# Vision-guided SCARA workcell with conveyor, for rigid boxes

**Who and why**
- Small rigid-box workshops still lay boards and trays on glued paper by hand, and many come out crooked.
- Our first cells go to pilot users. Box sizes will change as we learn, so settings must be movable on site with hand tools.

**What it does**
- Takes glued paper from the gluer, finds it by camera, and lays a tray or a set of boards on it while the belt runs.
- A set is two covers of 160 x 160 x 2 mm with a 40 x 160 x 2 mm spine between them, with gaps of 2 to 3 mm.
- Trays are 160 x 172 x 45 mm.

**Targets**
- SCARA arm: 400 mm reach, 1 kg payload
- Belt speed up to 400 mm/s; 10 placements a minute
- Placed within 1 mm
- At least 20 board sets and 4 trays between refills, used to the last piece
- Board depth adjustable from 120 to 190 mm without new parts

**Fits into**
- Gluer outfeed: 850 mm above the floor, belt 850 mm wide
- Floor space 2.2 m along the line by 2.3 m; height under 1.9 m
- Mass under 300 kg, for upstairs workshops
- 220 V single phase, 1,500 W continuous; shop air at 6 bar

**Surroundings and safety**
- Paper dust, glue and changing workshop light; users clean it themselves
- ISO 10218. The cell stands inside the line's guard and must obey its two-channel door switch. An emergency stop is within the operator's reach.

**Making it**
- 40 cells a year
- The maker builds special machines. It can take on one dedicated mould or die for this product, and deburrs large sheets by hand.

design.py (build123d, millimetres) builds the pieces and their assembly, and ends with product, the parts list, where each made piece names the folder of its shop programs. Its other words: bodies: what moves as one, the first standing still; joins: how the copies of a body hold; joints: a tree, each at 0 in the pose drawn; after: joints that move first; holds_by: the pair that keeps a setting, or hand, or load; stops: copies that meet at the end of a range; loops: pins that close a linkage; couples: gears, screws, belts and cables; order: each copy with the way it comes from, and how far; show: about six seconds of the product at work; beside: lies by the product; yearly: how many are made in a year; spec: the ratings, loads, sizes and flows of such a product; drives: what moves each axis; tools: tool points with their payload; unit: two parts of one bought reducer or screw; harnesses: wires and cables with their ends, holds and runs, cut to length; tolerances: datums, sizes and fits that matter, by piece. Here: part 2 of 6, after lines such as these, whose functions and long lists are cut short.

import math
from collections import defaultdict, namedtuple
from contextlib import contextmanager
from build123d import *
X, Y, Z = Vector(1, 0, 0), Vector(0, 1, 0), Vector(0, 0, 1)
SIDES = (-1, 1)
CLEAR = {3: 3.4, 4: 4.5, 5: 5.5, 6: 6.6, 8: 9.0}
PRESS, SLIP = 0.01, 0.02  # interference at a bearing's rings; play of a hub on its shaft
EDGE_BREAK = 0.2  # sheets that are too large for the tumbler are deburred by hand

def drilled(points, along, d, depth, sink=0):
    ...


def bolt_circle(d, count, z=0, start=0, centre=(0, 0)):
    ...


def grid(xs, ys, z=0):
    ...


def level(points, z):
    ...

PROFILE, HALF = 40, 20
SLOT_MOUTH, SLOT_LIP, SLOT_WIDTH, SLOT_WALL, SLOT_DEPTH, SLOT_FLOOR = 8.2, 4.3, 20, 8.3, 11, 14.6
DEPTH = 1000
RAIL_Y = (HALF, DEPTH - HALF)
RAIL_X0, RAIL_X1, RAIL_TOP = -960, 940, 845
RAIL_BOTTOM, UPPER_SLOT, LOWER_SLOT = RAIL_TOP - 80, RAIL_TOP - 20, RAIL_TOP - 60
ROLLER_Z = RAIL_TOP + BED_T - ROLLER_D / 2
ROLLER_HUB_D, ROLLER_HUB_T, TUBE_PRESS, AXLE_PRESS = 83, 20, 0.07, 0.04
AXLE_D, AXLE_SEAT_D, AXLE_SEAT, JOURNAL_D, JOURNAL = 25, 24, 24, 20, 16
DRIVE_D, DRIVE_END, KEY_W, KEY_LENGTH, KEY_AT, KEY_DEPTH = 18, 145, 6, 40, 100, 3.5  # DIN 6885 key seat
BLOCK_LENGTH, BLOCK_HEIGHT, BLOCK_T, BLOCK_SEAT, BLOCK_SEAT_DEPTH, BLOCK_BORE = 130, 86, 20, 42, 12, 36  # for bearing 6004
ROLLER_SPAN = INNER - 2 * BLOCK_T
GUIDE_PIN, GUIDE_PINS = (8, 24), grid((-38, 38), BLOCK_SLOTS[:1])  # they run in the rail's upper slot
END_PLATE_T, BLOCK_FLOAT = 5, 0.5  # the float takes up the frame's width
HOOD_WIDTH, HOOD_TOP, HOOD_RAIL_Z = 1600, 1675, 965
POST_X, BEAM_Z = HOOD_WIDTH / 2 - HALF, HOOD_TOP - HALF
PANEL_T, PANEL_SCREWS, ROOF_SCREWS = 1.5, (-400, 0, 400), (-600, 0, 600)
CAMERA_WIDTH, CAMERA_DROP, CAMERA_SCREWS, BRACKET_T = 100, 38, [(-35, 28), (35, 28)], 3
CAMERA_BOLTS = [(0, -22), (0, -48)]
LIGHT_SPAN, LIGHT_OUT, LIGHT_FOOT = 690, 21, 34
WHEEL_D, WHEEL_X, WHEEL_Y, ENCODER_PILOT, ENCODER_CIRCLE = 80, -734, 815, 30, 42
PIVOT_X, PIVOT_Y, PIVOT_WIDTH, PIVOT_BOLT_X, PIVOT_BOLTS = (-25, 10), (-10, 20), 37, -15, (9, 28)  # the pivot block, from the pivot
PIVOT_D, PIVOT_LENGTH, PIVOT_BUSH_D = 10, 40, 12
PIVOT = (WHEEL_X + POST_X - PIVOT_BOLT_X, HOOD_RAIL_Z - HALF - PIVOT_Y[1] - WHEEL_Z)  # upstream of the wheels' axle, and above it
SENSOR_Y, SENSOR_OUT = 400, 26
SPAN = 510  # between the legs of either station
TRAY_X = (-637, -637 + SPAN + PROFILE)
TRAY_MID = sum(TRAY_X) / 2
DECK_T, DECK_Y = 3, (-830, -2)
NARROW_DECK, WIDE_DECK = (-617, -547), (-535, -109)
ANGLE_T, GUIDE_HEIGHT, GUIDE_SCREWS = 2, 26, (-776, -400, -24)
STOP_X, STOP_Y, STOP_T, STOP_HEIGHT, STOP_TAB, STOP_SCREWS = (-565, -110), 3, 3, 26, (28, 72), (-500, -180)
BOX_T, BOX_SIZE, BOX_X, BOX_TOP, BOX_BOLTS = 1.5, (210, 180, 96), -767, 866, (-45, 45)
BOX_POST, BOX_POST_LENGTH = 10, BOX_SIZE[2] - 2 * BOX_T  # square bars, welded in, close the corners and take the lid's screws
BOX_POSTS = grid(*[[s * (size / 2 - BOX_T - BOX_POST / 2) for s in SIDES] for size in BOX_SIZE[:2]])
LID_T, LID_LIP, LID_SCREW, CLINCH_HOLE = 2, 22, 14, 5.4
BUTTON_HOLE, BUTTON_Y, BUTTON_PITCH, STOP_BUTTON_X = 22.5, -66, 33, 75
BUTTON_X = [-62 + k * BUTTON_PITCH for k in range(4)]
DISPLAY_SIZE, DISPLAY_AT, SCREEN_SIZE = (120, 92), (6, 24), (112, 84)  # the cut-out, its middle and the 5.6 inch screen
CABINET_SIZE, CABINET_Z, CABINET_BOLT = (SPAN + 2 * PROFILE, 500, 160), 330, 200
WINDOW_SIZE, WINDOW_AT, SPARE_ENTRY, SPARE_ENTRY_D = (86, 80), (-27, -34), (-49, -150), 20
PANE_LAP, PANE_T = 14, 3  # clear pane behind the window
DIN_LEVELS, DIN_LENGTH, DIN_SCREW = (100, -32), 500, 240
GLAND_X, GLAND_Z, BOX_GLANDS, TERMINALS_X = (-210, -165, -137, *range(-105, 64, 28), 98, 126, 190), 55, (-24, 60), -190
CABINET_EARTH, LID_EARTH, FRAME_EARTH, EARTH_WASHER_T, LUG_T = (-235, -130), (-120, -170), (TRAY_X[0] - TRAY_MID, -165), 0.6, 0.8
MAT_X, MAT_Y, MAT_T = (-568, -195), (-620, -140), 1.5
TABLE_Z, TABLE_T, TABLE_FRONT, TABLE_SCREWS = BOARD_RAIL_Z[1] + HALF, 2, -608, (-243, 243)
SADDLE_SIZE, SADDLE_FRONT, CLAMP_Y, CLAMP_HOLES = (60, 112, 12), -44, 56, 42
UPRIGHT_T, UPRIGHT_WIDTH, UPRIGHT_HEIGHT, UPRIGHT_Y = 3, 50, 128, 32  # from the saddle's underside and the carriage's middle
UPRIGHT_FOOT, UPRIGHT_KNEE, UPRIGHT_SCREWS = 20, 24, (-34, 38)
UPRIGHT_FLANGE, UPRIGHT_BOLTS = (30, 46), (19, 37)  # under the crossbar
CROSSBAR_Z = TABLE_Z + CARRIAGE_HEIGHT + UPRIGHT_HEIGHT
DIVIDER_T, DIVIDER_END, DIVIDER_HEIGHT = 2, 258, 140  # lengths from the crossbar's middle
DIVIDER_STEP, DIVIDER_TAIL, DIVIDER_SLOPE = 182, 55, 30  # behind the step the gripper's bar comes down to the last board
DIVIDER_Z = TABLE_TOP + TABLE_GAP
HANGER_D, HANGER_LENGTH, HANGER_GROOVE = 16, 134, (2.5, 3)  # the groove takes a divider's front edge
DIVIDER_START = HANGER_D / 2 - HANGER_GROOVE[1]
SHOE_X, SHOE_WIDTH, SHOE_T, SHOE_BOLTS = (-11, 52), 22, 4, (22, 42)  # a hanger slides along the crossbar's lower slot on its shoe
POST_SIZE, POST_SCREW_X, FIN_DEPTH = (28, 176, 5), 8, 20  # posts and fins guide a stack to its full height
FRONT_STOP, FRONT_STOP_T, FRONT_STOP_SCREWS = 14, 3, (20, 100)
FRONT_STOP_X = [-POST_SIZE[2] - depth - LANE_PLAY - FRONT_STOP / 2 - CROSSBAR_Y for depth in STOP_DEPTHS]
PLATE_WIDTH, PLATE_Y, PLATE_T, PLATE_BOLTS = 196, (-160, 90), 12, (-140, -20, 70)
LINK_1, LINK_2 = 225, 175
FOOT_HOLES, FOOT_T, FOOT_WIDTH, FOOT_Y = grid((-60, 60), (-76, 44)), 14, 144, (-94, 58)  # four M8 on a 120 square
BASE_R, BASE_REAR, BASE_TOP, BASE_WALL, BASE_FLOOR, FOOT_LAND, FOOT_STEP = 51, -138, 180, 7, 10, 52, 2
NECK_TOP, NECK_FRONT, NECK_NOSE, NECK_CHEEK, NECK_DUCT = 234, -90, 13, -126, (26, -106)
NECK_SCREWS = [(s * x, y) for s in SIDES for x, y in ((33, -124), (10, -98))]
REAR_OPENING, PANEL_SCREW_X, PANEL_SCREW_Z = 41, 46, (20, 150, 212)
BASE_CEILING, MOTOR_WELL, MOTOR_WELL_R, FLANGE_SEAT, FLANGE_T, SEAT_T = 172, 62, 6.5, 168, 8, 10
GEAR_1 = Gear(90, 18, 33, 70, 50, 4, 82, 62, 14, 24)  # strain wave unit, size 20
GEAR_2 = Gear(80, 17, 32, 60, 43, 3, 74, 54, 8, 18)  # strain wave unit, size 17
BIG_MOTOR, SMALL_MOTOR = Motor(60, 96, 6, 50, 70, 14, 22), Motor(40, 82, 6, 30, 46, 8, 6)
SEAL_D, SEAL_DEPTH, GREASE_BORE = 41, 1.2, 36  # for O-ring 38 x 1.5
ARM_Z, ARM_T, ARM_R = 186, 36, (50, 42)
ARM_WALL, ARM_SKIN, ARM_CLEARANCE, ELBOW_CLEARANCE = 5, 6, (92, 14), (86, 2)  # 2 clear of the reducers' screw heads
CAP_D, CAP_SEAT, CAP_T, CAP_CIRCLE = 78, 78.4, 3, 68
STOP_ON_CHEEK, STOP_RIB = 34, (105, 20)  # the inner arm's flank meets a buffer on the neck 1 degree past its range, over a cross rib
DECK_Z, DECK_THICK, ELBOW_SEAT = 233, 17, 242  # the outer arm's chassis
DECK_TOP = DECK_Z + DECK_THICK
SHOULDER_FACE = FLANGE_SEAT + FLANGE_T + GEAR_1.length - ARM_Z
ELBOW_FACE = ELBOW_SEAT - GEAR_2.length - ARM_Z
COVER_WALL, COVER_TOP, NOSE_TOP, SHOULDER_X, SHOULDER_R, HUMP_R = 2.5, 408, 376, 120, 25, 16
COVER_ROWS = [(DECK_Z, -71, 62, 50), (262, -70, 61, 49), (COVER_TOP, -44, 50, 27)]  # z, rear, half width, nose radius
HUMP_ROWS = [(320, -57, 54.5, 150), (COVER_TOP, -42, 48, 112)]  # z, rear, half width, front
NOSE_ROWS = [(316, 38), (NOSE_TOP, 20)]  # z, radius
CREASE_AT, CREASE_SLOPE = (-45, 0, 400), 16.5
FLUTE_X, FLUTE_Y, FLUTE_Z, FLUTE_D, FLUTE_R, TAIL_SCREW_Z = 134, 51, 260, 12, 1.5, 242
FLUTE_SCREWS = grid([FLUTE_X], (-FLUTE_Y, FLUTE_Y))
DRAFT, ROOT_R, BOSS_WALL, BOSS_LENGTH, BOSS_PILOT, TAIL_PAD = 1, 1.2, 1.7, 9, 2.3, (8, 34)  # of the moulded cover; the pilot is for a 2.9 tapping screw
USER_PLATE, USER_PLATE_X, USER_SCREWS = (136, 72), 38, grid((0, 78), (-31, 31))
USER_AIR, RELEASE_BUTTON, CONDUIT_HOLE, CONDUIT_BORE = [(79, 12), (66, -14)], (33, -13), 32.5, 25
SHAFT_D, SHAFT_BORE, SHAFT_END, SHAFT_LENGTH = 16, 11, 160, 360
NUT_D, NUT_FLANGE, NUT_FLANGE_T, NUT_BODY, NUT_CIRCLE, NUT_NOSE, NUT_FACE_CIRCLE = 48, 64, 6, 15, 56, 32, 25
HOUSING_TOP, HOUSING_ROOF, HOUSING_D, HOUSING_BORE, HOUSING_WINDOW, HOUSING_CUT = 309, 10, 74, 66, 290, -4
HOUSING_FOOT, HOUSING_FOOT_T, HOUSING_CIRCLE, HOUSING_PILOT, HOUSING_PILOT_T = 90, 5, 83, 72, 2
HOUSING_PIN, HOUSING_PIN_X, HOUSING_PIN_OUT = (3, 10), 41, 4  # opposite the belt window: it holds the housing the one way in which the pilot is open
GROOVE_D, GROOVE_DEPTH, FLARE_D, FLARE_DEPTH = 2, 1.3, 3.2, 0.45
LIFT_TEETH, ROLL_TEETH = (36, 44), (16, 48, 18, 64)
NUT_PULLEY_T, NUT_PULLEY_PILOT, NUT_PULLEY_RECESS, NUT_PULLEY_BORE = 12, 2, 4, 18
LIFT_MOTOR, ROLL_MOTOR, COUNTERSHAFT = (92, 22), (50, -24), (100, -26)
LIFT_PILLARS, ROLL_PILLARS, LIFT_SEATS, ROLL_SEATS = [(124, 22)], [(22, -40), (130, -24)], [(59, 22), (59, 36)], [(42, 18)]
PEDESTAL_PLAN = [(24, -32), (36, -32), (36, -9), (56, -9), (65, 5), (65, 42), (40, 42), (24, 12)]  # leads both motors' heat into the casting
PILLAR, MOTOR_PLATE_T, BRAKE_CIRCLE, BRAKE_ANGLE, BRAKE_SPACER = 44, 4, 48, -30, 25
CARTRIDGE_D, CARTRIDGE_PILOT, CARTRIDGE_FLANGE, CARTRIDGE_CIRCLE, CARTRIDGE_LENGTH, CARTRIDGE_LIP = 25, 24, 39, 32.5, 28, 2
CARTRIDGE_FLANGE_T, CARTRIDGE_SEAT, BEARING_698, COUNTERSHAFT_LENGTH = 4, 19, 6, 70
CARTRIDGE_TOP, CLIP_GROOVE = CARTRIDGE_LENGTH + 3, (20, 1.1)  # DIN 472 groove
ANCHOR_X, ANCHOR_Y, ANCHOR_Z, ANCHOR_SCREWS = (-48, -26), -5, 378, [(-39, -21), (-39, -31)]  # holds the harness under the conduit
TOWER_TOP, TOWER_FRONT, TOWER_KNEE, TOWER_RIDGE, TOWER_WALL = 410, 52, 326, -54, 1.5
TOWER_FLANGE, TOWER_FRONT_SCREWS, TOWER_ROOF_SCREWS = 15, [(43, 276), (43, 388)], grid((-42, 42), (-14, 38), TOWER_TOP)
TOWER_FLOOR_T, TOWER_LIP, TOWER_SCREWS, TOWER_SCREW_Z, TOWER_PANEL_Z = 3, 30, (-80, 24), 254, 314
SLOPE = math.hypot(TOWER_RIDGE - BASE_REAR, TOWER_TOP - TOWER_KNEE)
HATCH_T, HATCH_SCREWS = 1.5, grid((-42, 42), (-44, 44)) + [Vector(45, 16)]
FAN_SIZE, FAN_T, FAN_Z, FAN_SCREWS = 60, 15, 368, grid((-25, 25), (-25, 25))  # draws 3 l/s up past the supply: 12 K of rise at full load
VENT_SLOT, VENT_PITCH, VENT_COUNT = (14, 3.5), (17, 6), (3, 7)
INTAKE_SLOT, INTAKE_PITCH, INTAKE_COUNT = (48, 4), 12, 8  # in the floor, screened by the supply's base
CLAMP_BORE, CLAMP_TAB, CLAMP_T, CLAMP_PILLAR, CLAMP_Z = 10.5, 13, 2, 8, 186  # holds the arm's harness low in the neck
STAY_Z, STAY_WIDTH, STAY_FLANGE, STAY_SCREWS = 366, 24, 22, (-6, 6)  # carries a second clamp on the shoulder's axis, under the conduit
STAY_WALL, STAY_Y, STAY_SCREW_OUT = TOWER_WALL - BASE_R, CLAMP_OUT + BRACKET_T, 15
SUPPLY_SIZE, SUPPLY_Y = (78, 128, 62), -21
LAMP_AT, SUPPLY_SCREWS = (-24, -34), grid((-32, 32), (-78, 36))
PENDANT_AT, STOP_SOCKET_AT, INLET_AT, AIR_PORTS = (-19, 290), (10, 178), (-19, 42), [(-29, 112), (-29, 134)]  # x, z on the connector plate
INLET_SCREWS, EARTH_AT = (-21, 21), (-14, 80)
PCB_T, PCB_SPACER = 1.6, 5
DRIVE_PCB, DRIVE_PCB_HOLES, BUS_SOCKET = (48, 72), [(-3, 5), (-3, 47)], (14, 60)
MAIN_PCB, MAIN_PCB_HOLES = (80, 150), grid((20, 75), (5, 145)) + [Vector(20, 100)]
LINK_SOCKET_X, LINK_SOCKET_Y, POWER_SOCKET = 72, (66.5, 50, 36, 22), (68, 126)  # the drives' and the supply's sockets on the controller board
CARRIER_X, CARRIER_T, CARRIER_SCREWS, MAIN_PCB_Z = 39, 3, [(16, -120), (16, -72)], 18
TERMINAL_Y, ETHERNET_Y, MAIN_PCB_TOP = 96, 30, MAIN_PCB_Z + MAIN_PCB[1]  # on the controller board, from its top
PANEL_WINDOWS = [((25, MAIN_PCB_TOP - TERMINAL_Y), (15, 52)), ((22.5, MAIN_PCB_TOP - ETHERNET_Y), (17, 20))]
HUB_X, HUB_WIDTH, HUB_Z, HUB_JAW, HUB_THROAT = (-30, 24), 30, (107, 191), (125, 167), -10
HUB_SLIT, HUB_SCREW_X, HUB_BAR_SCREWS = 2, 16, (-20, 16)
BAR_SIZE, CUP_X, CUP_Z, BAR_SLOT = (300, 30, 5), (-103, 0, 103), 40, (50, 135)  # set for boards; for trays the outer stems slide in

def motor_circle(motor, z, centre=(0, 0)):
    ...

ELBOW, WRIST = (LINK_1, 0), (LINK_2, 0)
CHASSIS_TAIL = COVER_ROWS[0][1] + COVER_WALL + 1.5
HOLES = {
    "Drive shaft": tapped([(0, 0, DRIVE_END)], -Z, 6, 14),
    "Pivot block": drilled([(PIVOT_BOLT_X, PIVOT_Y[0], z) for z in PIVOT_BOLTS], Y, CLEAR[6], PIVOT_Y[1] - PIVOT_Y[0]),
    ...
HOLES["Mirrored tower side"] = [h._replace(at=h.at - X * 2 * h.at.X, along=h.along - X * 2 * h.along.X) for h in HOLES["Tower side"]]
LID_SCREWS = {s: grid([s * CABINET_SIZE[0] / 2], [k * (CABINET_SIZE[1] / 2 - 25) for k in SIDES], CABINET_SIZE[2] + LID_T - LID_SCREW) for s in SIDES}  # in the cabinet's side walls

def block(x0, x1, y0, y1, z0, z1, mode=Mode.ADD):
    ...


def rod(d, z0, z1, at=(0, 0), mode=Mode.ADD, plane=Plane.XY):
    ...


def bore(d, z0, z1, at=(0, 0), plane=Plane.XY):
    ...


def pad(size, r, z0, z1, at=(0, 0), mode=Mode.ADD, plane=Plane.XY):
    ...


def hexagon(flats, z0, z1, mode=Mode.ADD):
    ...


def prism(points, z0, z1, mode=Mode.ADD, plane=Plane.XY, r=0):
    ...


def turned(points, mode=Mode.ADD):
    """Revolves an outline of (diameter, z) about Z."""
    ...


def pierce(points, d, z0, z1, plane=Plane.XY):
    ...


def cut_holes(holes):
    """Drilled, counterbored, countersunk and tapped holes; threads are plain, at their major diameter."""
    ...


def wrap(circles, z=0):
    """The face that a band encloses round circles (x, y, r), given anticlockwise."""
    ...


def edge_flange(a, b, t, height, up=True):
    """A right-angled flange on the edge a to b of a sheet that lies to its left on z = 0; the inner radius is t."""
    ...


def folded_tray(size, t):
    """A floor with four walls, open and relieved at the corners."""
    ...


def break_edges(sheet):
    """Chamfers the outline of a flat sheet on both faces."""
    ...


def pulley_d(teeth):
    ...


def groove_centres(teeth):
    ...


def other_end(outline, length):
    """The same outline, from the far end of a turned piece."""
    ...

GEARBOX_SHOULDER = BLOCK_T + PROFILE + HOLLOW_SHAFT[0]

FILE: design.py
AXLE_END = [(AXLE_D, -AXLE_SEAT), (AXLE_SEAT_D + AXLE_PRESS, -AXLE_SEAT), (AXLE_SEAT_D + AXLE_PRESS, -1.5), (AXLE_SEAT_D - 0.5, 0), (JOURNAL_D + PRESS, 0), (JOURNAL_D + PRESS, JOURNAL - 1), (JOURNAL_D - 0.4, JOURNAL)]
DRIVE_OUTLINE = AXLE_END + [(JOURNAL_D - 0.4, GEARBOX_SHOULDER), (DRIVE_D - SLIP, GEARBOX_SHOULDER), (DRIVE_D - SLIP, DRIVE_END - 1), (DRIVE_D - 2, DRIVE_END)]


def axle(rear_end):
    """One piece through the roller; z = 0 is the rear bearing's shoulder."""
    turned([(0, -ROLLER_SPAN - JOURNAL), *other_end(AXLE_END, -ROLLER_SPAN)[::-1], *rear_end, (0, rear_end[-1][1])])


def make_idler_shaft():
    with BuildPart() as p:
        axle(AXLE_END)
    return p.part


def make_drive_shaft():
    with BuildPart() as p:
        axle(DRIVE_OUTLINE)
        with BuildSketch(Plane((DRIVE_D / 2, 0, KEY_AT), Z, X)):
            SlotOverall(KEY_LENGTH, KEY_W)
        extrude(amount=-KEY_DEPTH, mode=Mode.SUBTRACT)
        cut_holes(HOLES["Drive shaft"])
    return p.part


def seat(d, z, depth, at=(0, 0)):
    """A bored seat that goes in from the face at z (down if depth is negative), with its lead-in."""
    bore(d, z, z + depth, at)
    with Locations(Plane((Vector(at).X, Vector(at).Y, z), z_dir=Z * depth)):
        Cone(d / 2 + 0.5, d / 2, 0.5, align=(Align.CENTER, Align.CENTER, Align.MIN), mode=Mode.SUBTRACT)


def make_bearing_block():
    with BuildPart() as p:
        block(-BLOCK_LENGTH / 2, BLOCK_LENGTH / 2, -BLOCK_HEIGHT / 2, BLOCK_HEIGHT / 2, 0, BLOCK_T)
        seat(BLOCK_SEAT - PRESS, BLOCK_T, -BLOCK_SEAT_DEPTH - BLOCK_FLOAT)
        bore(BLOCK_BORE, 0, BLOCK_T)
        pierce(GUIDE_PINS, GUIDE_PIN[0] - 2 * PRESS, 0, BLOCK_T)
        cut_holes(HOLES["Bearing block"])
    return p.part


def make_tension_plate():
    with BuildPart() as p:
        pad((PROFILE + BLOCK_T + 2, 2 * PROFILE), 3, 0, END_PLATE_T, (BLOCK_T / 2 + 1, 0))
        pierce([(0, -HALF), (0, HALF), (HALF + BLOCK_T / 2, ROLLER_Z - RAIL_TOP + PROFILE)], CLEAR[8], 0, END_PLATE_T)
    return p.part


def make_robot_plate():
    with BuildPart() as p:
        block(-PLATE_WIDTH / 2, PLATE_WIDTH / 2, *PLATE_Y, 0, PLATE_T)
        cut_holes(HOLES["Robot plate"])
    return p.part


# ======== hood
def make_side_panel():
    with BuildPart() as p:
        pad((DEPTH, BEAM_Z - HOOD_RAIL_Z + PROFILE), 3, 0, PANEL_T)
        pierce(grid(PANEL_SCREWS, [s * (BEAM_Z - HOOD_RAIL_Z) / 2 for s in SIDES]), 7.5, 0, PANEL_T)
        break_edges(p)
    return p.part


def make_roof_panel():
    with BuildPart() as p:
        pad((HOOD_WIDTH, DEPTH), 3, 0, PANEL_T)
        pierce(grid(ROOF_SCREWS, [y - DEPTH / 2 for y in RAIL_Y]), 7.5, 0, PANEL_T)
        break_edges(p)
    return p.part


def make_camera_bracket():
    """Lies on its web: y is up, the top flange rises along z and the camera's flange falls."""
    t, x = BRACKET_T, CAMERA_WIDTH / 2
    with BuildPart() as p:
        block(-x, x, 2 * t - CAMERA_DROP, -2 * t, 0, t)
        edge_flange((x, -2 * t), (-x, -2 * t), t, 60)
        edge_flange((-x, 2 * t - CAMERA_DROP), (x, 2 * t - CAMERA_DROP), t, 45, up=False)
        pierce([(u, -v) for u, v in CAMERA_BOLTS], CLEAR[6], 0, t, Plane.XZ)
        pierce([(u, -v) for u, v in CAMERA_SCREWS], CLEAR[4], 0, CAMERA_DROP, Plane.XZ)
    return p.part


def make_light_bracket():
    t = ANGLE_T
    with BuildPart() as p:
        block(2 * t, LIGHT_FOOT, -LIGHT_FOOT / 2, LIGHT_FOOT / 2, 0, t)
        edge_flange((2 * t, 8), (2 * t, -8), t, LIGHT_OUT + 10)
        bore(CLEAR[6], 0, t, (HALF, 0))
        bore(CLEAR[6], 0, t, (0, LIGHT_OUT), Plane.YZ)
    return p.part


def make_encoder_arm():
    with BuildPart() as p:
        extrude(wrap([(0, 0, 28), (*PIVOT, 10)]), BRACKET_T, dir=Z)
        bore(ENCODER_PILOT + 0.3, 0, BRACKET_T)
        pierce(bolt_circle(ENCODER_CIRCLE, 3, 0, 90), CLEAR[3], 0, BRACKET_T)
        bore(8.2, 0, BRACKET_T, PIVOT)
    return p.part


def make_pivot_block():
    with BuildPart() as p:
        block(*PIVOT_X, *PIVOT_Y, 0, PIVOT_WIDTH)
        seat(PIVOT_BUSH_D, 0, PIVOT_WIDTH)
        seat(PIVOT_BUSH_D, PIVOT_WIDTH, -1)
        cut_holes(HOLES["Pivot block"])
    return p.part


def make_sensor_bracket():
    t = ANGLE_T
    with BuildPart() as p:
        block(2 * t, SENSOR_OUT + 16, -16, 16, 0, t)
        edge_flange((2 * t, 16), (2 * t, -16), t, 34)
        bore(12.5, 0, t, (SENSOR_OUT, 0))
        pierce([(0, HALF)], CLEAR[6], 0, t, Plane.YZ)
    return p.part


# ======== tray station
def deck(xs, holes):
    pad((xs[1] - xs[0], DECK_Y[1] - DECK_Y[0]), 2, 0, DECK_T, (sum(xs) / 2, sum(DECK_Y) / 2))
    cut_holes(holes)


def make_narrow_deck():
    with BuildPart() as p:
        deck(NARROW_DECK, HOLES["Narrow deck"])
        break_edges(p)
    return p.part


def make_wide_deck():
    with BuildPart() as p:
        deck(WIDE_DECK, HOLES["Wide deck"])
        break_edges(p)
    return p.part


def make_tray_guide(deburred=True):
    t, heel = ANGLE_T, 2 * ANGLE_T - HALF
    with BuildPart() as p:
        block(heel, 14, *DECK_Y, 0, t)
        edge_flange((heel, DECK_Y[1]), (heel, DECK_Y[0]), t, GUIDE_HEIGHT)
        if deburred:
            long_edges = p.edges().filter_by(Axis.Y)
            chamfer(long_edges.group_by(Axis.Z)[-1] + long_edges.group_by(Axis.X)[-1], EDGE_BREAK)
        pierce(grid([0], GUIDE_SCREWS), 7, 0, t)
    return p.part


def make_tray_stop():
    t, heel = STOP_T, STOP_Y + 2 * STOP_T
    with BuildPart() as p:
        block(*STOP_X, heel, 34, 0, t)
        edge_flange((STOP_X[0], heel), (STOP_X[1], heel), t, STOP_TAB[1])
        block(STOP_X[0] + STOP_TAB[0], STOP_X[1], 0, heel, STOP_HEIGHT, STOP_TAB[1], Mode.SUBTRACT)
        pierce([(STOP_X[0] + STOP_TAB[0] / 2, 42)], 8.5, -heel, 0, Plane.XZ)
        pierce(grid(STOP_SCREWS, [HALF]), 7, 0, t)
    return p.part


def make_button_box():
    with BuildPart() as p:
        folded_tray(BOX_SIZE, BOX_T)
        pierce(grid(BOX_BOLTS, [UPPER_SLOT - BOX_TOP + BOX_SIZE[2]]), 7, -BOX_SIZE[1], 0, Plane.XZ)
        pierce(grid(BOX_GLANDS, [0]), 16.5, 0, BOX_T)
    return p.part


def make_box_corner_post():
    with BuildPart() as p:
        Box(BOX_POST, BOX_POST, BOX_POST_LENGTH, align=(Align.CENTER, Align.CENTER, Align.MIN))
        cut_holes(HOLES["Box corner post"])
    return p.part


def make_button_box_lid():
    with BuildPart() as p:
        pad(BOX_SIZE[:2], 2, 0, LID_T)
        pierce(grid([*BUTTON_X, STOP_BUTTON_X], [BUTTON_Y]), BUTTON_HOLE, 0, LID_T)
        pad(DISPLAY_SIZE, 1, 0, LID_T, DISPLAY_AT, Mode.SUBTRACT)
        pierce(BOX_POSTS, 5, 0, LID_T)
    return p.part


def make_cabinet(deburred=True):
    with BuildPart() as p:
        folded_tray(CABINET_SIZE, BOX_T)
        if deburred:  # at the open corners
            for at in [edge.center() for edge in p.edges().filter_by(Axis.Z).group_by(SortBy.LENGTH)[-1]]:
                prism(bolt_circle(2 * EDGE_BREAK, 4, centre=(at.X, at.Y)), 2 * BOX_T, CABINET_SIZE[2], Mode.SUBTRACT)
        cut_holes([h for s in SIDES for h in drilled(LID_SCREWS[s], X * -s, 5, BOX_T)])
        pad(WINDOW_SIZE, 2, 0, BOX_T, WINDOW_AT, Mode.SUBTRACT)
        bore(SPARE_ENTRY_D, 0, BOX_T, SPARE_ENTRY)
        pierce(grid([x - TRAY_MID for x in TRAY_X], (-CABINET_BOLT, CABINET_BOLT)), 7.5, 0, BOX_T)
        pierce([*grid((-DIN_SCREW, DIN_SCREW), DIN_LEVELS), CABINET_EARTH, FRAME_EARTH], CLEAR[4], 0, BOX_T)
        pierce(grid(GLAND_X, [GLAND_Z]), 16.5, -CABINET_SIZE[1], 0, Plane.XZ)
    return p.part


def make_window_pane():
    with BuildPart() as p:
        pad([size + 2 * PANE_LAP for size in WINDOW_SIZE], 5, 0, PANE_T)
    return p.part


def make_cabinet_lid():
    """Lies on its face; its lips reach inside the cabinet's walls and take clinch nuts."""
    x, y = CABINET_SIZE[0] / 2, CABINET_SIZE[1] / 2
    heel = x - BOX_T - 2 * LID_T
    with BuildPart() as p:
        block(-x, x, -y, y, 0, LID_T)
        for s in SIDES:
            block(s * heel, s * x, 7 - y, y - 7, 0, LID_T, Mode.SUBTRACT)
            edge_flange((s * heel, s * (10 - y)), (s * heel, s * (y - 10)), LID_T, LID_LIP)
            cut_holes(drilled(level(LID_SCREWS[s], LID_SCREW), X * -s, CLINCH_HOLE, BOX_T + LID_T))
        bore(CLEAR[4], 0, LID_T, (LID_EARTH[0], -LID_EARTH[1]))
    return p.part


def make_floor_sheet():
    size = (MAT_X[1] - MAT_X[0], MAT_Y[1] - MAT_Y[0])
    with BuildPart() as p:
        pad(size, 6, 0, MAT_T)
        pierce([at.position for at in GridLocations(size[0] - 24, size[1] - 24, 2, 2)], 6, 0, MAT_T)
        break_edges(p)
    return p.part


# ======== board station
def make_board_table():
    with BuildPart() as p:
        pad((SPAN - 4, -TABLE_FRONT - 2), 2, 0, TABLE_T, (0, TABLE_FRONT / 2 - 1))
        pierce(grid(TABLE_SCREWS, [-HALF]), 7, 0, TABLE_T)
        break_edges(p)
    return p.part


def make_saddle():
    with BuildPart() as p:
        block(-SADDLE_SIZE[0] / 2, SADDLE_SIZE[0] / 2, SADDLE_FRONT, SADDLE_FRONT + SADDLE_SIZE[1], 0, SADDLE_SIZE[2])
        cut_holes(HOLES["Saddle"])
    return p.part


def make_upright():
    """The left one, which lies on the saddle's inner edge; x runs back from the carriage's middle, y is up from the saddle's underside."""
    t, (lip, reach) = UPRIGHT_T, UPRIGHT_FLANGE
    front, back, top = UPRIGHT_Y - UPRIGHT_WIDTH / 2, UPRIGHT_Y + UPRIGHT_WIDTH / 2, UPRIGHT_HEIGHT - 2 * t
    neck = [(UPRIGHT_WIDTH / 2, top - 12), (lip / 2, top - 2), (lip / 2, top)]
    with BuildPart() as p:
        prism([(SADDLE_FRONT, 0), (back, 0), *[(UPRIGHT_Y + x, y) for x, y in neck], *[(UPRIGHT_Y - x, y) for x, y in reversed(neck)],
               (front, UPRIGHT_FOOT + UPRIGHT_KNEE), (front - UPRIGHT_KNEE, UPRIGHT_FOOT), (SADDLE_FRONT, UPRIGHT_FOOT)], 0, t)
        fillet(p.edges().filter_by(Axis.Z).filter_by_position(Axis.Y, 0, top - 6), 3)
        pierce(grid(UPRIGHT_SCREWS, [SADDLE_SIZE[2] / 2]), CLEAR[5], 0, t)
        edge_flange((UPRIGHT_Y + lip / 2, top), (UPRIGHT_Y - lip / 2, top), t, reach)
        pierce(grid([UPRIGHT_Y], UPRIGHT_BOLTS), CLEAR[6], -UPRIGHT_HEIGHT, -top, Plane.XZ)
    return p.part


def make_mirrored_upright():
    upright = make_upright()
    with BuildPart() as p:
        add(upright.mirror(Plane.YZ))
    return p.part


def make_hanger():
    with BuildPart() as p:
        rod(HANGER_D, 0, HANGER_LENGTH)
        block(-HANGER_GROOVE[0] / 2, HANGER_GROOVE[0] / 2, DIVIDER_START, HANGER_D, 0, HANGER_LENGTH, Mode.SUBTRACT)
    return p.part


def make_hanger_shoe():
    with BuildPart() as p:
        pad((SHOE_X[1] - SHOE_X[0], SHOE_WIDTH), 4, 0, SHOE_T, (sum(SHOE_X) / 2, 0))
        pierce(grid(SHOE_BOLTS, [0]), CLEAR[6], 0, SHOE_T)
    return p.part


def make_divider():
    """x runs back from the crossbar's middle, y is up; its toe reaches under the hanger."""
    toe = CROSSBAR_Z - SHOE_T - HANGER_LENGTH - DIVIDER_Z - 2
    with BuildPart() as p:
        prism([(-HANGER_D / 2, 0), (DIVIDER_END, 0), (DIVIDER_END, DIVIDER_TAIL), (DIVIDER_STEP, DIVIDER_TAIL), (DIVIDER_STEP, DIVIDER_HEIGHT - DIVIDER_SLOPE),
               (DIVIDER_STEP - DIVIDER_SLOPE, DIVIDER_HEIGHT), (DIVIDER_START, DIVIDER_HEIGHT), (DIVIDER_START, toe), (-HANGER_D / 2, toe)], 0, DIVIDER_T, r=2)
        pierce(grid(FRONT_STOP_X, FRONT_STOP_SCREWS), CLEAR[4], 0, DIVIDER_T)
    return p.part


def make_front_stop():
    """Lies on a divider and keeps the stack's front corner back against the posts; y is up."""
    x, h = FRONT_STOP / 2, DIVIDER_HEIGHT
    with BuildPart() as p:
        prism([(-x, 0), (x, 0), (x, h - 6), (x - 3, h), (3 - x, h), (-x, h - 6)], 0, FRONT_STOP_T)
        pierce(grid([0], FRONT_STOP_SCREWS), CLEAR[4], 0, FRONT_STOP_T)
    return p.part


def make_stop_post():
    w, h, t = POST_SIZE
    with BuildPart() as p:
        pad((w, h), 1.5, 0, t, (0, h / 2))
        cut_holes(HOLES["Stop post"])
    return p.part


def make_post_fin():
    with BuildPart() as p:
        pad((FIN_DEPTH, POST_SIZE[1]), 1, 0, DIVIDER_T, (-FIN_DEPTH / 2, POST_SIZE[1] / 2))
    return p.part


# ======== arm
def base_plan(r, rear, z):
    with BuildSketch(Plane.XY.offset(z)) as plan:
        with BuildLine():
            CenterArc((0, 0), r, 0, 180)
            Polyline((-r, 0), (-r, rear), (r, rear), (r, 0))
        make_face()
    return plan.sketch


def neck_plan(rear, z):
    half = [(BASE_R, rear), (BASE_R, NECK_CHEEK), (NECK_NOSE, NECK_FRONT), (0, NECK_FRONT + 0.5)]
    with BuildSketch(Plane.XY.offset(z)) as plan:
        Polygon(*half, *[(-x, y) for x, y in half[-2::-1]], align=None)
    return plan.sketch


def base_room():
    """The cored room: motor bay, rear opening and the cable duct up the neck."""
    with BuildPart() as room:
        extrude(base_plan(BASE_R - BASE_WALL, BASE_REAR + 14, BASE_FLOOR), FLANGE_SEAT - SEAT_T - 5 - BASE_FLOOR, dir=Z)
        fillet(room.edges().group_by(Axis.Z)[0] + room.edges().group_by(Axis.Z)[-1], 3)
        pad((2 * REAR_OPENING, BASE_CEILING - BASE_FLOOR), 3, BASE_R + 2, 10 - BASE_REAR, (0, (BASE_CEILING + BASE_FLOOR) / 2), plane=Plane.XZ)
        pad((2 * NECK_DUCT[0], 2 * (NECK_DUCT[1] - BASE_REAR) - 16), 4, BASE_CEILING - 5, NECK_TOP + 10, (0, BASE_REAR + 8))
    return room.part


def make_base():
    """Cast lying on its side, parted at its middle plane."""
    with BuildPart() as p:
        extrude(base_plan(BASE_R, BASE_REAR, 0), BASE_TOP, dir=Z)
        extrude(neck_plan(BASE_REAR, BASE_TOP), NECK_TOP - BASE_TOP, dir=Z)
        pad((FOOT_WIDTH, FOOT_Y[1] - FOOT_Y[0]), 10, 0, FOOT_T, (0, sum(FOOT_Y) / 2))
        block(-FOOT_LAND, FOOT_LAND, *FOOT_Y, FOOT_T, FOOT_T + FOOT_STEP)
        add(base_room(), mode=Mode.SUBTRACT)
        seat(GEAR_1.d, BASE_TOP, FLANGE_SEAT - BASE_TOP)
        pad((MOTOR_WELL, MOTOR_WELL), MOTOR_WELL_R, FLANGE_SEAT - 30, FLANGE_SEAT, mode=Mode.SUBTRACT)
        cut_holes(HOLES["Base"] + HOLES["Neck duct"])
    return p.part


FLANGE_OUTSIDE = [(GEAR_1.d - 1.04, 0), (GEAR_1.d - 0.04, 0.5), (GEAR_1.d - 0.04, FLANGE_T - 0.5), (GEAR_1.d - 1.04, FLANGE_T)]
FLANGE_INSIDE = [(BIG_MOTOR.pilot + 1, 0), (BIG_MOTOR.pilot, 0.5), (BIG_MOTOR.pilot, 3.1), (SEAL_D, 3.1), (SEAL_D, 3 + SEAL_DEPTH), (26, 3 + SEAL_DEPTH), (26, FLANGE_T)]


def make_motor_flange():
    with BuildPart() as p:
        turned(FLANGE_OUTSIDE + FLANGE_INSIDE[::-1])
        cut_holes(HOLES["Motor flange"])
    return p.part


def cast_pocket(plan, depth):
    """A drafted pocket that goes up from its plan, rounded at the floor."""
    with BuildPart() as pocket:
        extrude(plan, depth, dir=Z, taper=2)
        fillet(pocket.edges().group_by(Axis.Z)[-1], 3)
    add(pocket.part, mode=Mode.SUBTRACT)


def arm_plan(grow, z):
    return wrap([(0, 0, ARM_R[0] + grow), (LINK_1, 0, ARM_R[1] + grow)], z)


def arm_pockets():
    """Four pockets under the inner arm, between its spine and the cross rib that meets the shoulder's buffers."""
    inside = arm_plan(-ARM_WALL, 0)
    with BuildSketch() as pockets:
        add(inside)
        Circle(ARM_CLEARANCE[0] / 2 + ARM_WALL + 1, mode=Mode.SUBTRACT)
        with Locations(ELBOW):
            Circle(CAP_D / 2 + ARM_WALL, mode=Mode.SUBTRACT)
        Rectangle(2 * LINK_1, 13, mode=Mode.SUBTRACT)
        with Locations((STOP_RIB[0], 0)):
            Rectangle(STOP_RIB[1], 2 * ARM_R[0], mode=Mode.SUBTRACT)
        fillet(pockets.vertices(), 5)
    return pockets.sketch


def make_inner_arm():
    with BuildPart() as p:
        loft([arm_plan(-0.7, 0), arm_plan(0, ARM_T)], ruled=True)
        cast_pocket(arm_pockets(), ARM_T - ARM_SKIN)
        bore(ARM_CLEARANCE[0], 0, ARM_CLEARANCE[1])
        seat(GEAR_1.output, ARM_CLEARANCE[1], SHOULDER_FACE - ARM_CLEARANCE[1])
        bore(ELBOW_CLEARANCE[0], ARM_T - ELBOW_CLEARANCE[1], ARM_T, ELBOW)
        seat(GEAR_2.output, ARM_T - ELBOW_CLEARANCE[1], ELBOW_FACE - ARM_T + ELBOW_CLEARANCE[1], ELBOW)
        for at, face, way in (((0, 0), ARM_T, -1), (ELBOW, 0, 1)):
            bore(CAP_SEAT, face, face + way * CAP_T, at)
            bore(SEAL_D, face, face + way * (CAP_T + SEAL_DEPTH), at)
            bore(GREASE_BORE, 0, ARM_T, at)
        cut_holes(HOLES["Inner arm"])
    return p.part


CAP_OUTLINE = [(GREASE_BORE - 1.2, -3), (GREASE_BORE - 0.2, -2.5), (GREASE_BORE - 0.2, 0), (CAP_D, 0), (CAP_D, CAP_T)]


def make_joint_cap():
    with BuildPart() as p:
        turned([(0, -3), *CAP_OUTLINE, (0, CAP_T)])
        cut_holes(HOLES["Joint cap"])
    return p.part


def cover_plan(row, inset, z=None):
    height, rear, half, nose = row
    shoulder = half - SHOULDER_R
    circles = [(rear + half, 0, half), (SHOULDER_X, -shoulder, SHOULDER_R), (LINK_2, 0, nose), (SHOULDER_X, shoulder, SHOULDER_R)]
    return wrap([(x, y, r - inset) for x, y, r in circles], height if z is None else z)


def hump_plan(row, inset):
    z, rear, half, front = row
    circles = [(rear + half, 0, half), (front - HUMP_R, HUMP_R - half, HUMP_R), (front - HUMP_R, half - HUMP_R, HUMP_R)]
    return wrap([(x, y, r - inset) for x, y, r in circles], z - inset * (z == COVER_TOP))

def chassis(stock=0):
    """The outer arm as cast, with stock on both faces."""
    inset, z = CHASSIS_TAIL - COVER_ROWS[0][1], DECK_Z - stock
    loft([cover_plan(COVER_ROWS[0], inset + 0.4, z), cover_plan(COVER_ROWS[0], inset, DECK_TOP + stock)], ruled=True)
    with BuildSketch(Plane((92, 0, z))) as pocket:
        RectangleRounded(48, 96, 8)
    cast_pocket(pocket.sketch, DECK_TOP - 7 - z)


def make_outer_arm():
    with BuildPart() as p:
        chassis()
        seat(GEAR_2.d, DECK_Z, ELBOW_SEAT - DECK_Z)
        seat(SMALL_MOTOR.pilot, DECK_TOP, -DECK_THICK)
        seat(NUT_D, DECK_Z, DECK_THICK, WRIST)
        seat(HOUSING_PILOT, DECK_TOP, -HOUSING_PILOT_T - 0.5, WRIST)
        bore(HOUSING_PIN[0] - 2 * PRESS, DECK_Z, DECK_TOP, (LINK_2 + HOUSING_PIN_X, 0))
        cut_holes(HOLES["Outer arm"])
    return p.part


def cover_flutes(inset):
    """The two recesses that lead down to the cover screws."""
    with BuildPart() as flutes:
        with BuildSketch(Plane.XY.offset(COVER_TOP).reverse()):
            for s in SIDES:
                SlotCenterPoint((FLUTE_X, s * (FLUTE_Y + 10)), (FLUTE_X, s * FLUTE_Y), FLUTE_D + 2 * inset)
        extrude(amount=COVER_TOP - FLUTE_Z + inset, taper=DRAFT)
    return flutes.part


def cover_skin(inset):
    """Skirt and flanks up to the slanted crease, with the hump and the nose above it."""
    crease, flutes = Plane(CREASE_AT, z_dir=Z.rotate(Axis.Y, CREASE_SLOPE)), cover_flutes(inset)
    with BuildPart() as crown:
        loft([hump_plan(row, inset) for row in HUMP_ROWS], ruled=True)
        fillet(crown.edges().group_by(Axis.Z)[-1], 5 - inset)
        split(bisect_by=crease.offset(-inset - 1), keep=Keep.TOP)
        if inset:
            add(cover_flutes(inset + FLUTE_R), mode=Mode.SUBTRACT)
    with BuildPart() as skin:
        flanks = loft([cover_plan(row, inset) for row in COVER_ROWS], ruled=True).shell()
        if inset:
            add(flutes, mode=Mode.SUBTRACT)
            fillet([edge for edge in skin.edges() if all(body.distance_to(edge @ 0.5) < 0.01 for body in (flanks, flutes))], FLUTE_R)
        split(bisect_by=crease.offset(-inset), keep=Keep.BOTTOM)
        if inset:
            fillet(skin.faces().filter_by(crease).edges(), ROOT_R)
        add(crown.part)
        (z0, r0), (z1, r1) = NOSE_ROWS
        with Locations((LINK_2, 0, z0)):
            Cone(r0 - inset, r1 - inset, z1 - z0, align=(Align.CENTER, Align.CENTER, Align.MIN))
        if not inset:
            fillet([edge for wire in skin.faces().filter_by(crease).face().inner_wires() for edge in wire.edges()], ROOT_R)
            add(flutes, mode=Mode.SUBTRACT)
    return skin.part


def screw_bosses(points, hole, z0, z1):
    """Drafted bosses with rounded roots, cored through, under a wall whose outside is at z1."""
    r, root = hole / 2 + BOSS_WALL, z1 - COVER_WALL
    with BuildPart(mode=Mode.PRIVATE) as boss:
        with BuildSketch(Plane.XZ) as outline:
            Polygon((0, z0), (r, z0), (r + (root - z0) * math.tan(math.radians(DRAFT)), root), (r + 1, root), (r + 1, root + 1), (0, root + 1), align=None)
            fillet(outline.vertices().group_by(Axis.Y)[1].sort_by(Axis.X)[0], ROOT_R / 2)
        revolve(axis=Axis.Z)
    with Locations(*points):
        add(boss.part)
    pierce(points, hole, z0, z1)


def cover_moulding():
    """The cover as it leaves the mould; the core goes out downward."""
    outside, inside = cover_skin(0), cover_skin(COVER_WALL)
    rear, lean = COVER_ROWS[0][1], math.tan(math.radians(DRAFT))
    with BuildPart() as room:
        add(inside)
        with BuildSketch(Plane.XY.offset(DECK_Z)), Locations((CHASSIS_TAIL - (DECK_THICK - 2) * lean, 0)):  # a pad takes the tail screw's load to the casting
            Rectangle(CHASSIS_TAIL - rear, TAIL_PAD[0], align=(Align.MAX, Align.CENTER))
        extrude(amount=TAIL_PAD[1], taper=-DRAFT, mode=Mode.SUBTRACT)
    with BuildPart() as p:
        add(outside)
        add(room.part, mode=Mode.SUBTRACT)
        pad((USER_PLATE[0] - 16, USER_PLATE[1] - 20), 14, COVER_TOP - 5, COVER_TOP, (USER_PLATE_X, 0), Mode.SUBTRACT)
        screw_bosses(USER_SCREWS, BOSS_PILOT, COVER_TOP - BOSS_LENGTH, COVER_TOP)
        screw_bosses(FLUTE_SCREWS, 3.6, DECK_TOP, FLUTE_Z)
    return p.part


def make_outer_cover():
    moulding = cover_moulding()
    with BuildPart() as p:
        add(moulding)
        cut_holes(HOLES["Outer cover"])
    return p.part


def make_user_plate():
    with BuildPart() as p:
        pad(USER_PLATE, 20, 0, LID_T, (USER_PLATE_X, 0))
        bore(CONDUIT_HOLE, 0, LID_T)
        pierce([*USER_AIR, RELEASE_BUTTON], 12.3, 0, LID_T)
        pierce(USER_SCREWS, CLEAR[3], 0, LID_T)
    return p.part


HOUSING_BOTTOM, HOUSING_SHELF = DECK_TOP - HOUSING_PILOT_T, DECK_TOP + HOUSING_FOOT_T
HOUSING_LOWER = [(HOUSING_PILOT - 1.04, HOUSING_BOTTOM), (HOUSING_PILOT - 0.04, HOUSING_BOTTOM + 0.5), (HOUSING_PILOT - 0.04, DECK_TOP), (HOUSING_FOOT, DECK_TOP), (HOUSING_FOOT, HOUSING_SHELF)]
HOUSING_UPPER = [(HOUSING_D, HOUSING_SHELF), (HOUSING_D, HOUSING_TOP - 1), (HOUSING_D - 2, HOUSING_TOP)]
HOUSING_INSIDE = [(HOUSING_BORE, HOUSING_BOTTOM), (HOUSING_BORE, HOUSING_TOP - HOUSING_ROOF), (NUT_D, HOUSING_TOP - HOUSING_ROOF), (NUT_D, HOUSING_TOP)]


def make_nut_housing():
    with BuildPart() as p:
        turned(HOUSING_LOWER + HOUSING_UPPER + HOUSING_INSIDE[::-1])
        block(-HOUSING_D, HOUSING_CUT, -HOUSING_D, HOUSING_D, HOUSING_BOTTOM, HOUSING_WINDOW, Mode.SUBTRACT)  # open to the foot, so that it comes down over both belts
        bore(HOUSING_PIN[0] + SLIP, DECK_TOP, HOUSING_SHELF, (HOUSING_PIN_X, 0))
        cut_holes(HOLES["Nut housing"])
    return p.part


def pulley_rim(teeth):
    """Flared at the mouth of each groove, so that the tips don't cut the belt."""
    with BuildSketch() as rim:
        Circle(pulley_d(teeth) / 2)
        with PolarLocations((pulley_d(teeth) + FLARE_D) / 2 - FLARE_DEPTH, teeth):
            Circle(FLARE_D / 2, mode=Mode.SUBTRACT)
    return rim.sketch


def nut_pulley(teeth):
    extrude(pulley_rim(teeth), NUT_PULLEY_T)
    seat(NUT_NOSE, 0, NUT_PULLEY_PILOT)
    bore(NUT_PULLEY_BORE, 0, NUT_PULLEY_T)
    bore(NUT_NOSE, NUT_PULLEY_T - NUT_PULLEY_RECESS, NUT_PULLEY_T)
    pierce(groove_centres(teeth), GROOVE_D, 0, NUT_PULLEY_T)
    cut_holes(HOLES["Nut pulley"])


def make_screw_nut_pulley():
    with BuildPart() as p:
        nut_pulley(LIFT_TEETH[1])
    return p.part


def make_spline_nut_pulley():
    with BuildPart() as p:
        nut_pulley(ROLL_TEETH[3])
    return p.part


def tension_slots(points):
    with BuildSketch() as slots:
        with Locations(*points):
            SlotOverall(CLEAR[4] + 3, CLEAR[4])
    extrude(slots.sketch, MOTOR_PLATE_T, mode=Mode.SUBTRACT)


def make_motor_pedestal():
    with BuildPart() as p:
        prism(PEDESTAL_PLAN, 0, PILLAR, r=5.5)
        cut_holes(HOLES["Motor pedestal"])
    return p.part


def make_lift_motor_plate():
    x, y = LIFT_MOTOR
    with BuildPart() as p:
        prism([(x + u, y + v) for u, v in ((-40, -7), (-24, -22), (24, -22), (40, -7), (40, 7), (24, 22), (-40, 22))], 0, MOTOR_PLATE_T, r=3)
        bore(SMALL_MOTOR.pilot + 0.2, 0, MOTOR_PLATE_T, LIFT_MOTOR)
        tension_slots(LIFT_PILLARS + LIFT_SEATS)
        cut_holes(HOLES["Lift motor plate"])
    return p.part


def make_roll_motor_plate():
    with BuildPart() as p:
        prism([(14, -47), (118, -47), (138, -32), (138, -16), (118, -5), (76, -2.5), (63, -2.5), (49, 10), (49, 25), (34, 25), (26, -6), (26, -27), (14, -27)], 0, MOTOR_PLATE_T, r=3)
        bore(SMALL_MOTOR.pilot + 2, 0, MOTOR_PLATE_T, ROLL_MOTOR)
        bore(CARTRIDGE_PILOT + 0.2, 0, MOTOR_PLATE_T, COUNTERSHAFT)
        tension_slots(ROLL_PILLARS + ROLL_SEATS + motor_circle(SMALL_MOTOR, 0, ROLL_MOTOR))  # the plate sets the second belt, the motor the first
        cut_holes(HOLES["Roll motor plate"])
    return p.part


CARTRIDGE_LOWER = [(CARTRIDGE_PILOT - 1, 0), (CARTRIDGE_PILOT, 0.5), (CARTRIDGE_PILOT, MOTOR_PLATE_T), (CARTRIDGE_FLANGE, MOTOR_PLATE_T)]
CARTRIDGE_UPPER = [(CARTRIDGE_FLANGE, MOTOR_PLATE_T + CARTRIDGE_FLANGE_T), (CARTRIDGE_D, MOTOR_PLATE_T + CARTRIDGE_FLANGE_T), (CARTRIDGE_D, CARTRIDGE_TOP)]
CARTRIDGE_INSIDE = [(CARTRIDGE_SEAT + 1, CARTRIDGE_TOP), (CARTRIDGE_SEAT - PRESS, CARTRIDGE_TOP - 0.5), (CARTRIDGE_SEAT - PRESS, CARTRIDGE_LIP), (16.5, CARTRIDGE_LIP), (16.5, 0)]
SPACER_SIZE = (11, 8.2, CARTRIDGE_LENGTH - CARTRIDGE_LIP - 2 * BEARING_698)
COUNTERSHAFT_FLAT, FLAT_DEPTH = 41, 0.5
COUNTERSHAFT_SEAT = 8.002  # middle of j6, for the 698 bearings, which keep their play on it
COUNTERSHAFT_OUTLINE = [(7, 0), (8 - SLIP, 0.5), (8 - SLIP, COUNTERSHAFT_FLAT + 1), (COUNTERSHAFT_SEAT, COUNTERSHAFT_FLAT + 2), (COUNTERSHAFT_SEAT, COUNTERSHAFT_LENGTH), (11, COUNTERSHAFT_LENGTH), (11, COUNTERSHAFT_LENGTH + 2)]


def make_bearing_cartridge():
    with BuildPart() as p:
        turned(CARTRIDGE_LOWER + CARTRIDGE_UPPER + CARTRIDGE_INSIDE)
        bore(CLIP_GROOVE[0], CARTRIDGE_LENGTH, CARTRIDGE_LENGTH + CLIP_GROOVE[1])
        cut_holes(HOLES["Bearing cartridge"])
    return p.part


def make_bearing_spacer():
    with BuildPart() as p:
        rod(SPACER_SIZE[0], 0, SPACER_SIZE[2])
        bore(SPACER_SIZE[1], 0, SPACER_SIZE[2])
    return p.part


def make_countershaft():
    with BuildPart() as p:
        turned([(0, 0), *COUNTERSHAFT_OUTLINE, (0, COUNTERSHAFT_LENGTH + 2)])
        block(4 - FLAT_DEPTH, 5, -4, 4, 0, COUNTERSHAFT_FLAT, Mode.SUBTRACT)
    return p.part


def make_harness_anchor():
    """y is up; it stands behind the elbow motor and reaches over it to the elbow's axis."""
    t, (x0, x1), heel = BRACKET_T, ANCHOR_X, DECK_TOP + 2 * BRACKET_T
    with BuildPart() as p:
        prism([(x0, heel), (x1, heel), (x1, ANCHOR_Z - 24), (-10, ANCHOR_Z - 8), (11, ANCHOR_Z - 8), (11, ANCHOR_Z + 8), (x1, ANCHOR_Z + 8), (x0, ANCHOR_Z - 36)], 0, t)
        edge_flange((x0, heel), (x1, heel), t, 32)
        pierce(grid((-5, 5), [ANCHOR_Z]), 4, 0, t)
        pierce([(x, ANCHOR_Y - y) for x, y in ANCHOR_SCREWS], CLEAR[3], -heel, -DECK_TOP, Plane.XZ)
    return p.part


def make_harness_stay():
    """Reaches from the tower's left side to the shoulder's axis; y is up."""
    t, heel, y = BRACKET_T, STAY_WALL + 2 * BRACKET_T, STAY_WIDTH / 2
    with BuildPart() as p:
        block(heel, CLAMP_TAB + 8, -y, y, 0, t)
        fillet(p.edges().filter_by(Axis.Z).group_by(Axis.X)[-1], 4)
        edge_flange((heel, y), (heel, -y), t, STAY_FLANGE)
        cut_holes(HOLES["Harness stay"])
    return p.part


def make_tower_floor():
    t, x = TOWER_FLOOR_T, BASE_R - TOWER_WALL - 2 * TOWER_FLOOR_T
    y0, y1 = BASE_REAR + 4, TOWER_FRONT - TOWER_FLANGE - 2
    with BuildPart() as p:
        block(-x, x, y0, TOWER_FRONT - TOWER_WALL - 1, 0, t)
        edge_flange((x, y0), (x, y1), t, TOWER_LIP)
        edge_flange((-x, y1), (-x, y0), t, TOWER_LIP)
        with BuildSketch(), Locations((0, SUPPLY_Y)), GridLocations(0, INTAKE_PITCH, 1, INTAKE_COUNT):
            SlotOverall(*INTAKE_SLOT)
        extrude(amount=t, mode=Mode.SUBTRACT)
        pad((2 * NECK_DUCT[0], 2 * (NECK_DUCT[1] - BASE_REAR)), 4, 0, t, (0, BASE_REAR), Mode.SUBTRACT)
        pierce(NECK_SCREWS, CLEAR[4], 0, t)
        pierce(SUPPLY_SCREWS, CLEAR[3], 0, t)
        cut_holes(HOLES["Tower floor"])
    return p.part


def make_tower_cover():
    """Front wall and roof; it lies on its front, y is up. The tower's steel sheets are bare at their screws, which earth them."""
    t = TOWER_WALL
    x, top = BASE_R - 3 * t, TOWER_TOP - 2 * t
    on_roof = lambda points: [(Vector(at).X, TOWER_FRONT - Vector(at).Y) for at in points]
    with BuildPart() as p:
        block(-x, x, NECK_TOP, top, 0, t)
        edge_flange((x, top), (-x, top), t, TOWER_FRONT - TOWER_RIDGE)
        for s in SIDES:
            edge_flange(*[(s * x, NECK_TOP), (s * x, top - 2)][::s], t, TOWER_FLANGE)
        with BuildSketch(), Locations((0, FAN_Z)), GridLocations(*VENT_PITCH, *VENT_COUNT):
            SlotOverall(*VENT_SLOT)
        extrude(amount=t, mode=Mode.SUBTRACT)
        pierce([at + Y * FAN_Z for at in FAN_SCREWS], CLEAR[3], 0, t)
        for points, d in (([(0, 0)], CONDUIT_HOLE), ([LAMP_AT], 16.5), (TOWER_ROOF_SCREWS, 3.6)):
            pierce(on_roof(points), d, -TOWER_TOP, -top, Plane.XZ)
        cut_holes(HOLES["Tower cover"])
    return p.part


def tower_flank():
    """The left one; x runs forward, y up. Its flanges carry the roof, the hatch and the connector plate."""
    t, inset = TOWER_WALL, 2 * TOWER_WALL * math.sqrt(2)
    heel, top = BASE_REAR + 2 * t, TOWER_TOP - 3 * t
    rim = [Vector(TOWER_FRONT, top), Vector(TOWER_RIDGE - 3 * t + inset, top), Vector(heel, TOWER_KNEE + 2 * t - inset), Vector(heel, NECK_TOP)]
    with BuildPart() as p:
        prism([(TOWER_FRONT, NECK_TOP), *[(at.X, at.Y) for at in rim]], 0, t)
        for a, b, gap in zip(rim, rim[1:], (2 * t, 0.5, 0.5)):
            along = (b - a).normalized()
            edge_flange(a + along * gap, b - along * 0.5, t, TOWER_FLANGE)
        pierce([*grid(TOWER_SCREWS, [TOWER_SCREW_Z]), *TOWER_FRONT_SCREWS], 3.6, 0, t)
        cut_holes(HOLES["Tower side"])
    return p.part


def make_tower_side():
    side = tower_flank()
    with BuildPart() as p:
        add(side)
        pierce([(STAY_Y - STAY_SCREW_OUT, STAY_Z + z) for z in STAY_SCREWS], 3.6, 0, TOWER_WALL)
    return p.part


def make_mirrored_tower_side():
    side = tower_flank()
    with BuildPart() as p:
        add(side.mirror(Plane.YZ))
    return p.part


def make_tower_hatch():
    with BuildPart() as p:
        pad((2 * BASE_R - 2, round(SLOPE) - 3), 2, 0, HATCH_T)
        pierce(HATCH_SCREWS, 3.6, 0, HATCH_T)
    return p.part


def make_connector_plate():
    with BuildPart() as p:
        pad((2 * BASE_R, TOWER_KNEE - 4), 2, 0, LID_T, (0, TOWER_KNEE / 2))
        pierce(grid((-PANEL_SCREW_X, PANEL_SCREW_X), [*PANEL_SCREW_Z, TOWER_PANEL_Z]), 3.6, 0, LID_T)
        pierce([*AIR_PORTS, STOP_SOCKET_AT], 12.3, 0, LID_T)
        bore(BUTTON_HOLE, 0, LID_T, PENDANT_AT)
        bore(CLEAR[4], 0, LID_T, EARTH_AT)
        pad((26, 24), 2, 0, LID_T, INLET_AT, Mode.SUBTRACT)
        pierce([Vector(INLET_AT) + Y * y for y in INLET_SCREWS], CLEAR[3], 0, LID_T)
        for at, size in PANEL_WINDOWS:
            pad(size, 1, 0, LID_T, at, Mode.SUBTRACT)
        break_edges(p)
    return p.part


def make_board_carrier():
    """In the controller board's frame: x runs forward from the connector plate, y down."""
    t, heel = CARRIER_T, MAIN_PCB_TOP - BASE_FLOOR - 2 * CARRIER_T
    with BuildPart() as p:
        block(0, MAIN_PCB[0], 0, heel, 0, t)
        edge_flange((MAIN_PCB[0], heel), (0, heel), t, 34)
        cut_holes(HOLES["Board carrier"])
    return p.part


def make_controller_board():
    with BuildPart() as p:
        block(0, MAIN_PCB[0], 0, MAIN_PCB[1], 0, PCB_T)
        pierce(MAIN_PCB_HOLES, 3.2, 0, PCB_T)
        pierce(grid([8], [ETHERNET_Y + s * 5.7 for s in SIDES]), 3.25, 0, PCB_T)  # pegs of the RJ45 socket
        pierce(grid([LINK_SOCKET_X - 1.3], [LINK_SOCKET_Y[0] - 3.75] + [y - 1.25 for y in LINK_SOCKET_Y[1:]]), 1.3, 0, PCB_T)  # pegs of the Nano-Fit sockets
        pierce([Vector(POWER_SOCKET) + Vector(s * 6.2, 6) for s in SIDES], 3, 0, PCB_T)  # pegs of the Mega-Fit socket
    return p.part


def make_drive_board():
    with BuildPart() as p:
        block(-DRIVE_PCB[0] / 2, DRIVE_PCB[0] / 2, 0, DRIVE_PCB[1], 0, PCB_T)
        pierce(DRIVE_PCB_HOLES, 3.2, 0, PCB_T)
        bore(3, 0, PCB_T, (4.8, 67.3))  # peg of the Micro-Fit socket
        pierce(grid((BUS_SOCKET[0], BUS_SOCKET[0] + 7.5), [BUS_SOCKET[1] + 9.7]), 1.7, 0, PCB_T)  # pegs of the Nano-Fit socket
    return p.part


# ======== gripper
HUB_FILLET = 5.5  # inside corners of the throat


def make_gripper_hub():
    with BuildPart() as p:
        block(*HUB_X, -HUB_WIDTH / 2, HUB_WIDTH / 2, *HUB_Z)
        pad((100, HUB_JAW[1] - HUB_JAW[0]), HUB_FILLET, -HUB_WIDTH, HUB_WIDTH, (HUB_THROAT + 50, sum(HUB_JAW) / 2), Mode.SUBTRACT, Plane.XZ)
        seat(SHAFT_D, HUB_Z[1], HUB_JAW[1] - HUB_Z[1] - HUB_FILLET)  # H7 on the 16 h7 tool shaft
        block(0, HUB_X[1], -HUB_SLIT / 2, HUB_SLIT / 2, HUB_JAW[1], HUB_Z[1], Mode.SUBTRACT)
        cut_holes(HOLES["Gripper hub"])
    return p.part


def make_gripper_bar():
    with BuildPart() as p:
        with BuildSketch():
            RectangleRounded(*BAR_SIZE[:2], 4)
            with Locations(*[(s * sum(BAR_SLOT) / 2, 0) for s in SIDES]):
                SlotCenterToCenter(BAR_SLOT[1] - BAR_SLOT[0], 10.4, mode=Mode.SUBTRACT)
        extrude(amount=BAR_SIZE[2])
        bore(10.5, 0, BAR_SIZE[2])
        pierce(grid(HUB_BAR_SCREWS, [0]), CLEAR[4], 0, BAR_SIZE[2])
    return p.part


# ======== bought parts, to their catalogue sizes
HEADS = {"ISO4762": {3: 5.5, 4: 7, 5: 8.5, 6: 10, 8: 13}, "ISO7380": {3: 5.7, 4: 7.6, 6: 10.5, 8: 14}}
HEX_KEYS = {"ISO4762": {3: 2.5, 4: 3, 5: 4, 6: 5, 8: 6}, "ISO7380": {3: 2, 4: 2.5, 6: 4, 8: 5}, "ISO10642": {3: 2, 4: 2.5}, "ISO4026": {4: 2}}
NUT_SIZES = {3: (5.5, 2.4), 4: (7, 3.2), 8: (13, 6.8), 10: (16, 5), 12: (18, 6), 16: (20, 5), 22: (27, 6), 32: (38, 7)}


def make_screw(standard, m, length):
    with BuildPart() as p:
        shank = [(0, -length), (0.8 * m, -length), (m, 0.1 * m - length)]
        if standard == "ISO4762":
            d, top = HEADS[standard][m], m
            turned(shank + [(m, 0), (d, 0), (d, 0.9 * top), (0.9 * d, top), (0, top)])
        elif standard == "ISO7380":
            d, top = HEADS[standard][m], 0.55 * m
            turned(shank + [(m, 0), (d, 0), (d, 0.15 * top), (0.85 * d, 0.55 * top), (0.5 * d, top), (0, top)])
        elif standard == "ISO10642":
            top = 0
            turned(shank + [(m, -0.62 * m), (2.24 * m, 0), (0, 0)])
        else:
            top = 0
            turned(shank + [(m, 0), (0, 0)])
        hexagon(HEX_KEYS[standard][m], top - 0.45 * m, top, Mode.SUBTRACT)
    return p.part


def make_tapping_screw():
    with BuildPart() as p:
        turned([(0, -9.5), (0.6, -9.5), (2.9, -7.2), (2.9, 0), (5.5, 0), (5.5, 1.4), (3.6, 2.4), (0, 2.4)])
    return p.part


def make_nut(m):
    with BuildPart() as p:
        hexagon(NUT_SIZES[m][0], 0, NUT_SIZES[m][1])
        bore(m, 0, NUT_SIZES[m][1])
    return p.part


def make_clinch_nut():
    with BuildPart() as p:
        turned([(4, -1.4), (CLINCH_HOLE + 0.06, -1.4), (CLINCH_HOLE + 0.06, 0), (7.9, 0), (7.9, 2), (4, 2)])
    return p.part


def make_circlip():
    with BuildPart() as p:
        rod(CLIP_GROOVE[0], 0, 1)
        bore(16, 0, 1)
        block(0, CLIP_GROOVE[0], -2.5, 2.5, 0, 1, Mode.SUBTRACT)
    return p.part


def make_hammer_nut(m):
    """z = 0 is the profile's face; x lies across the slot."""
    with BuildPart() as p:
        block(-8, 8, -3.9, 3.9, -SLOT_WALL, -SLOT_LIP)
        rod(7.8, -SLOT_LIP, -0.5)
        bore(m, -SLOT_WALL, 0)
    return p.part
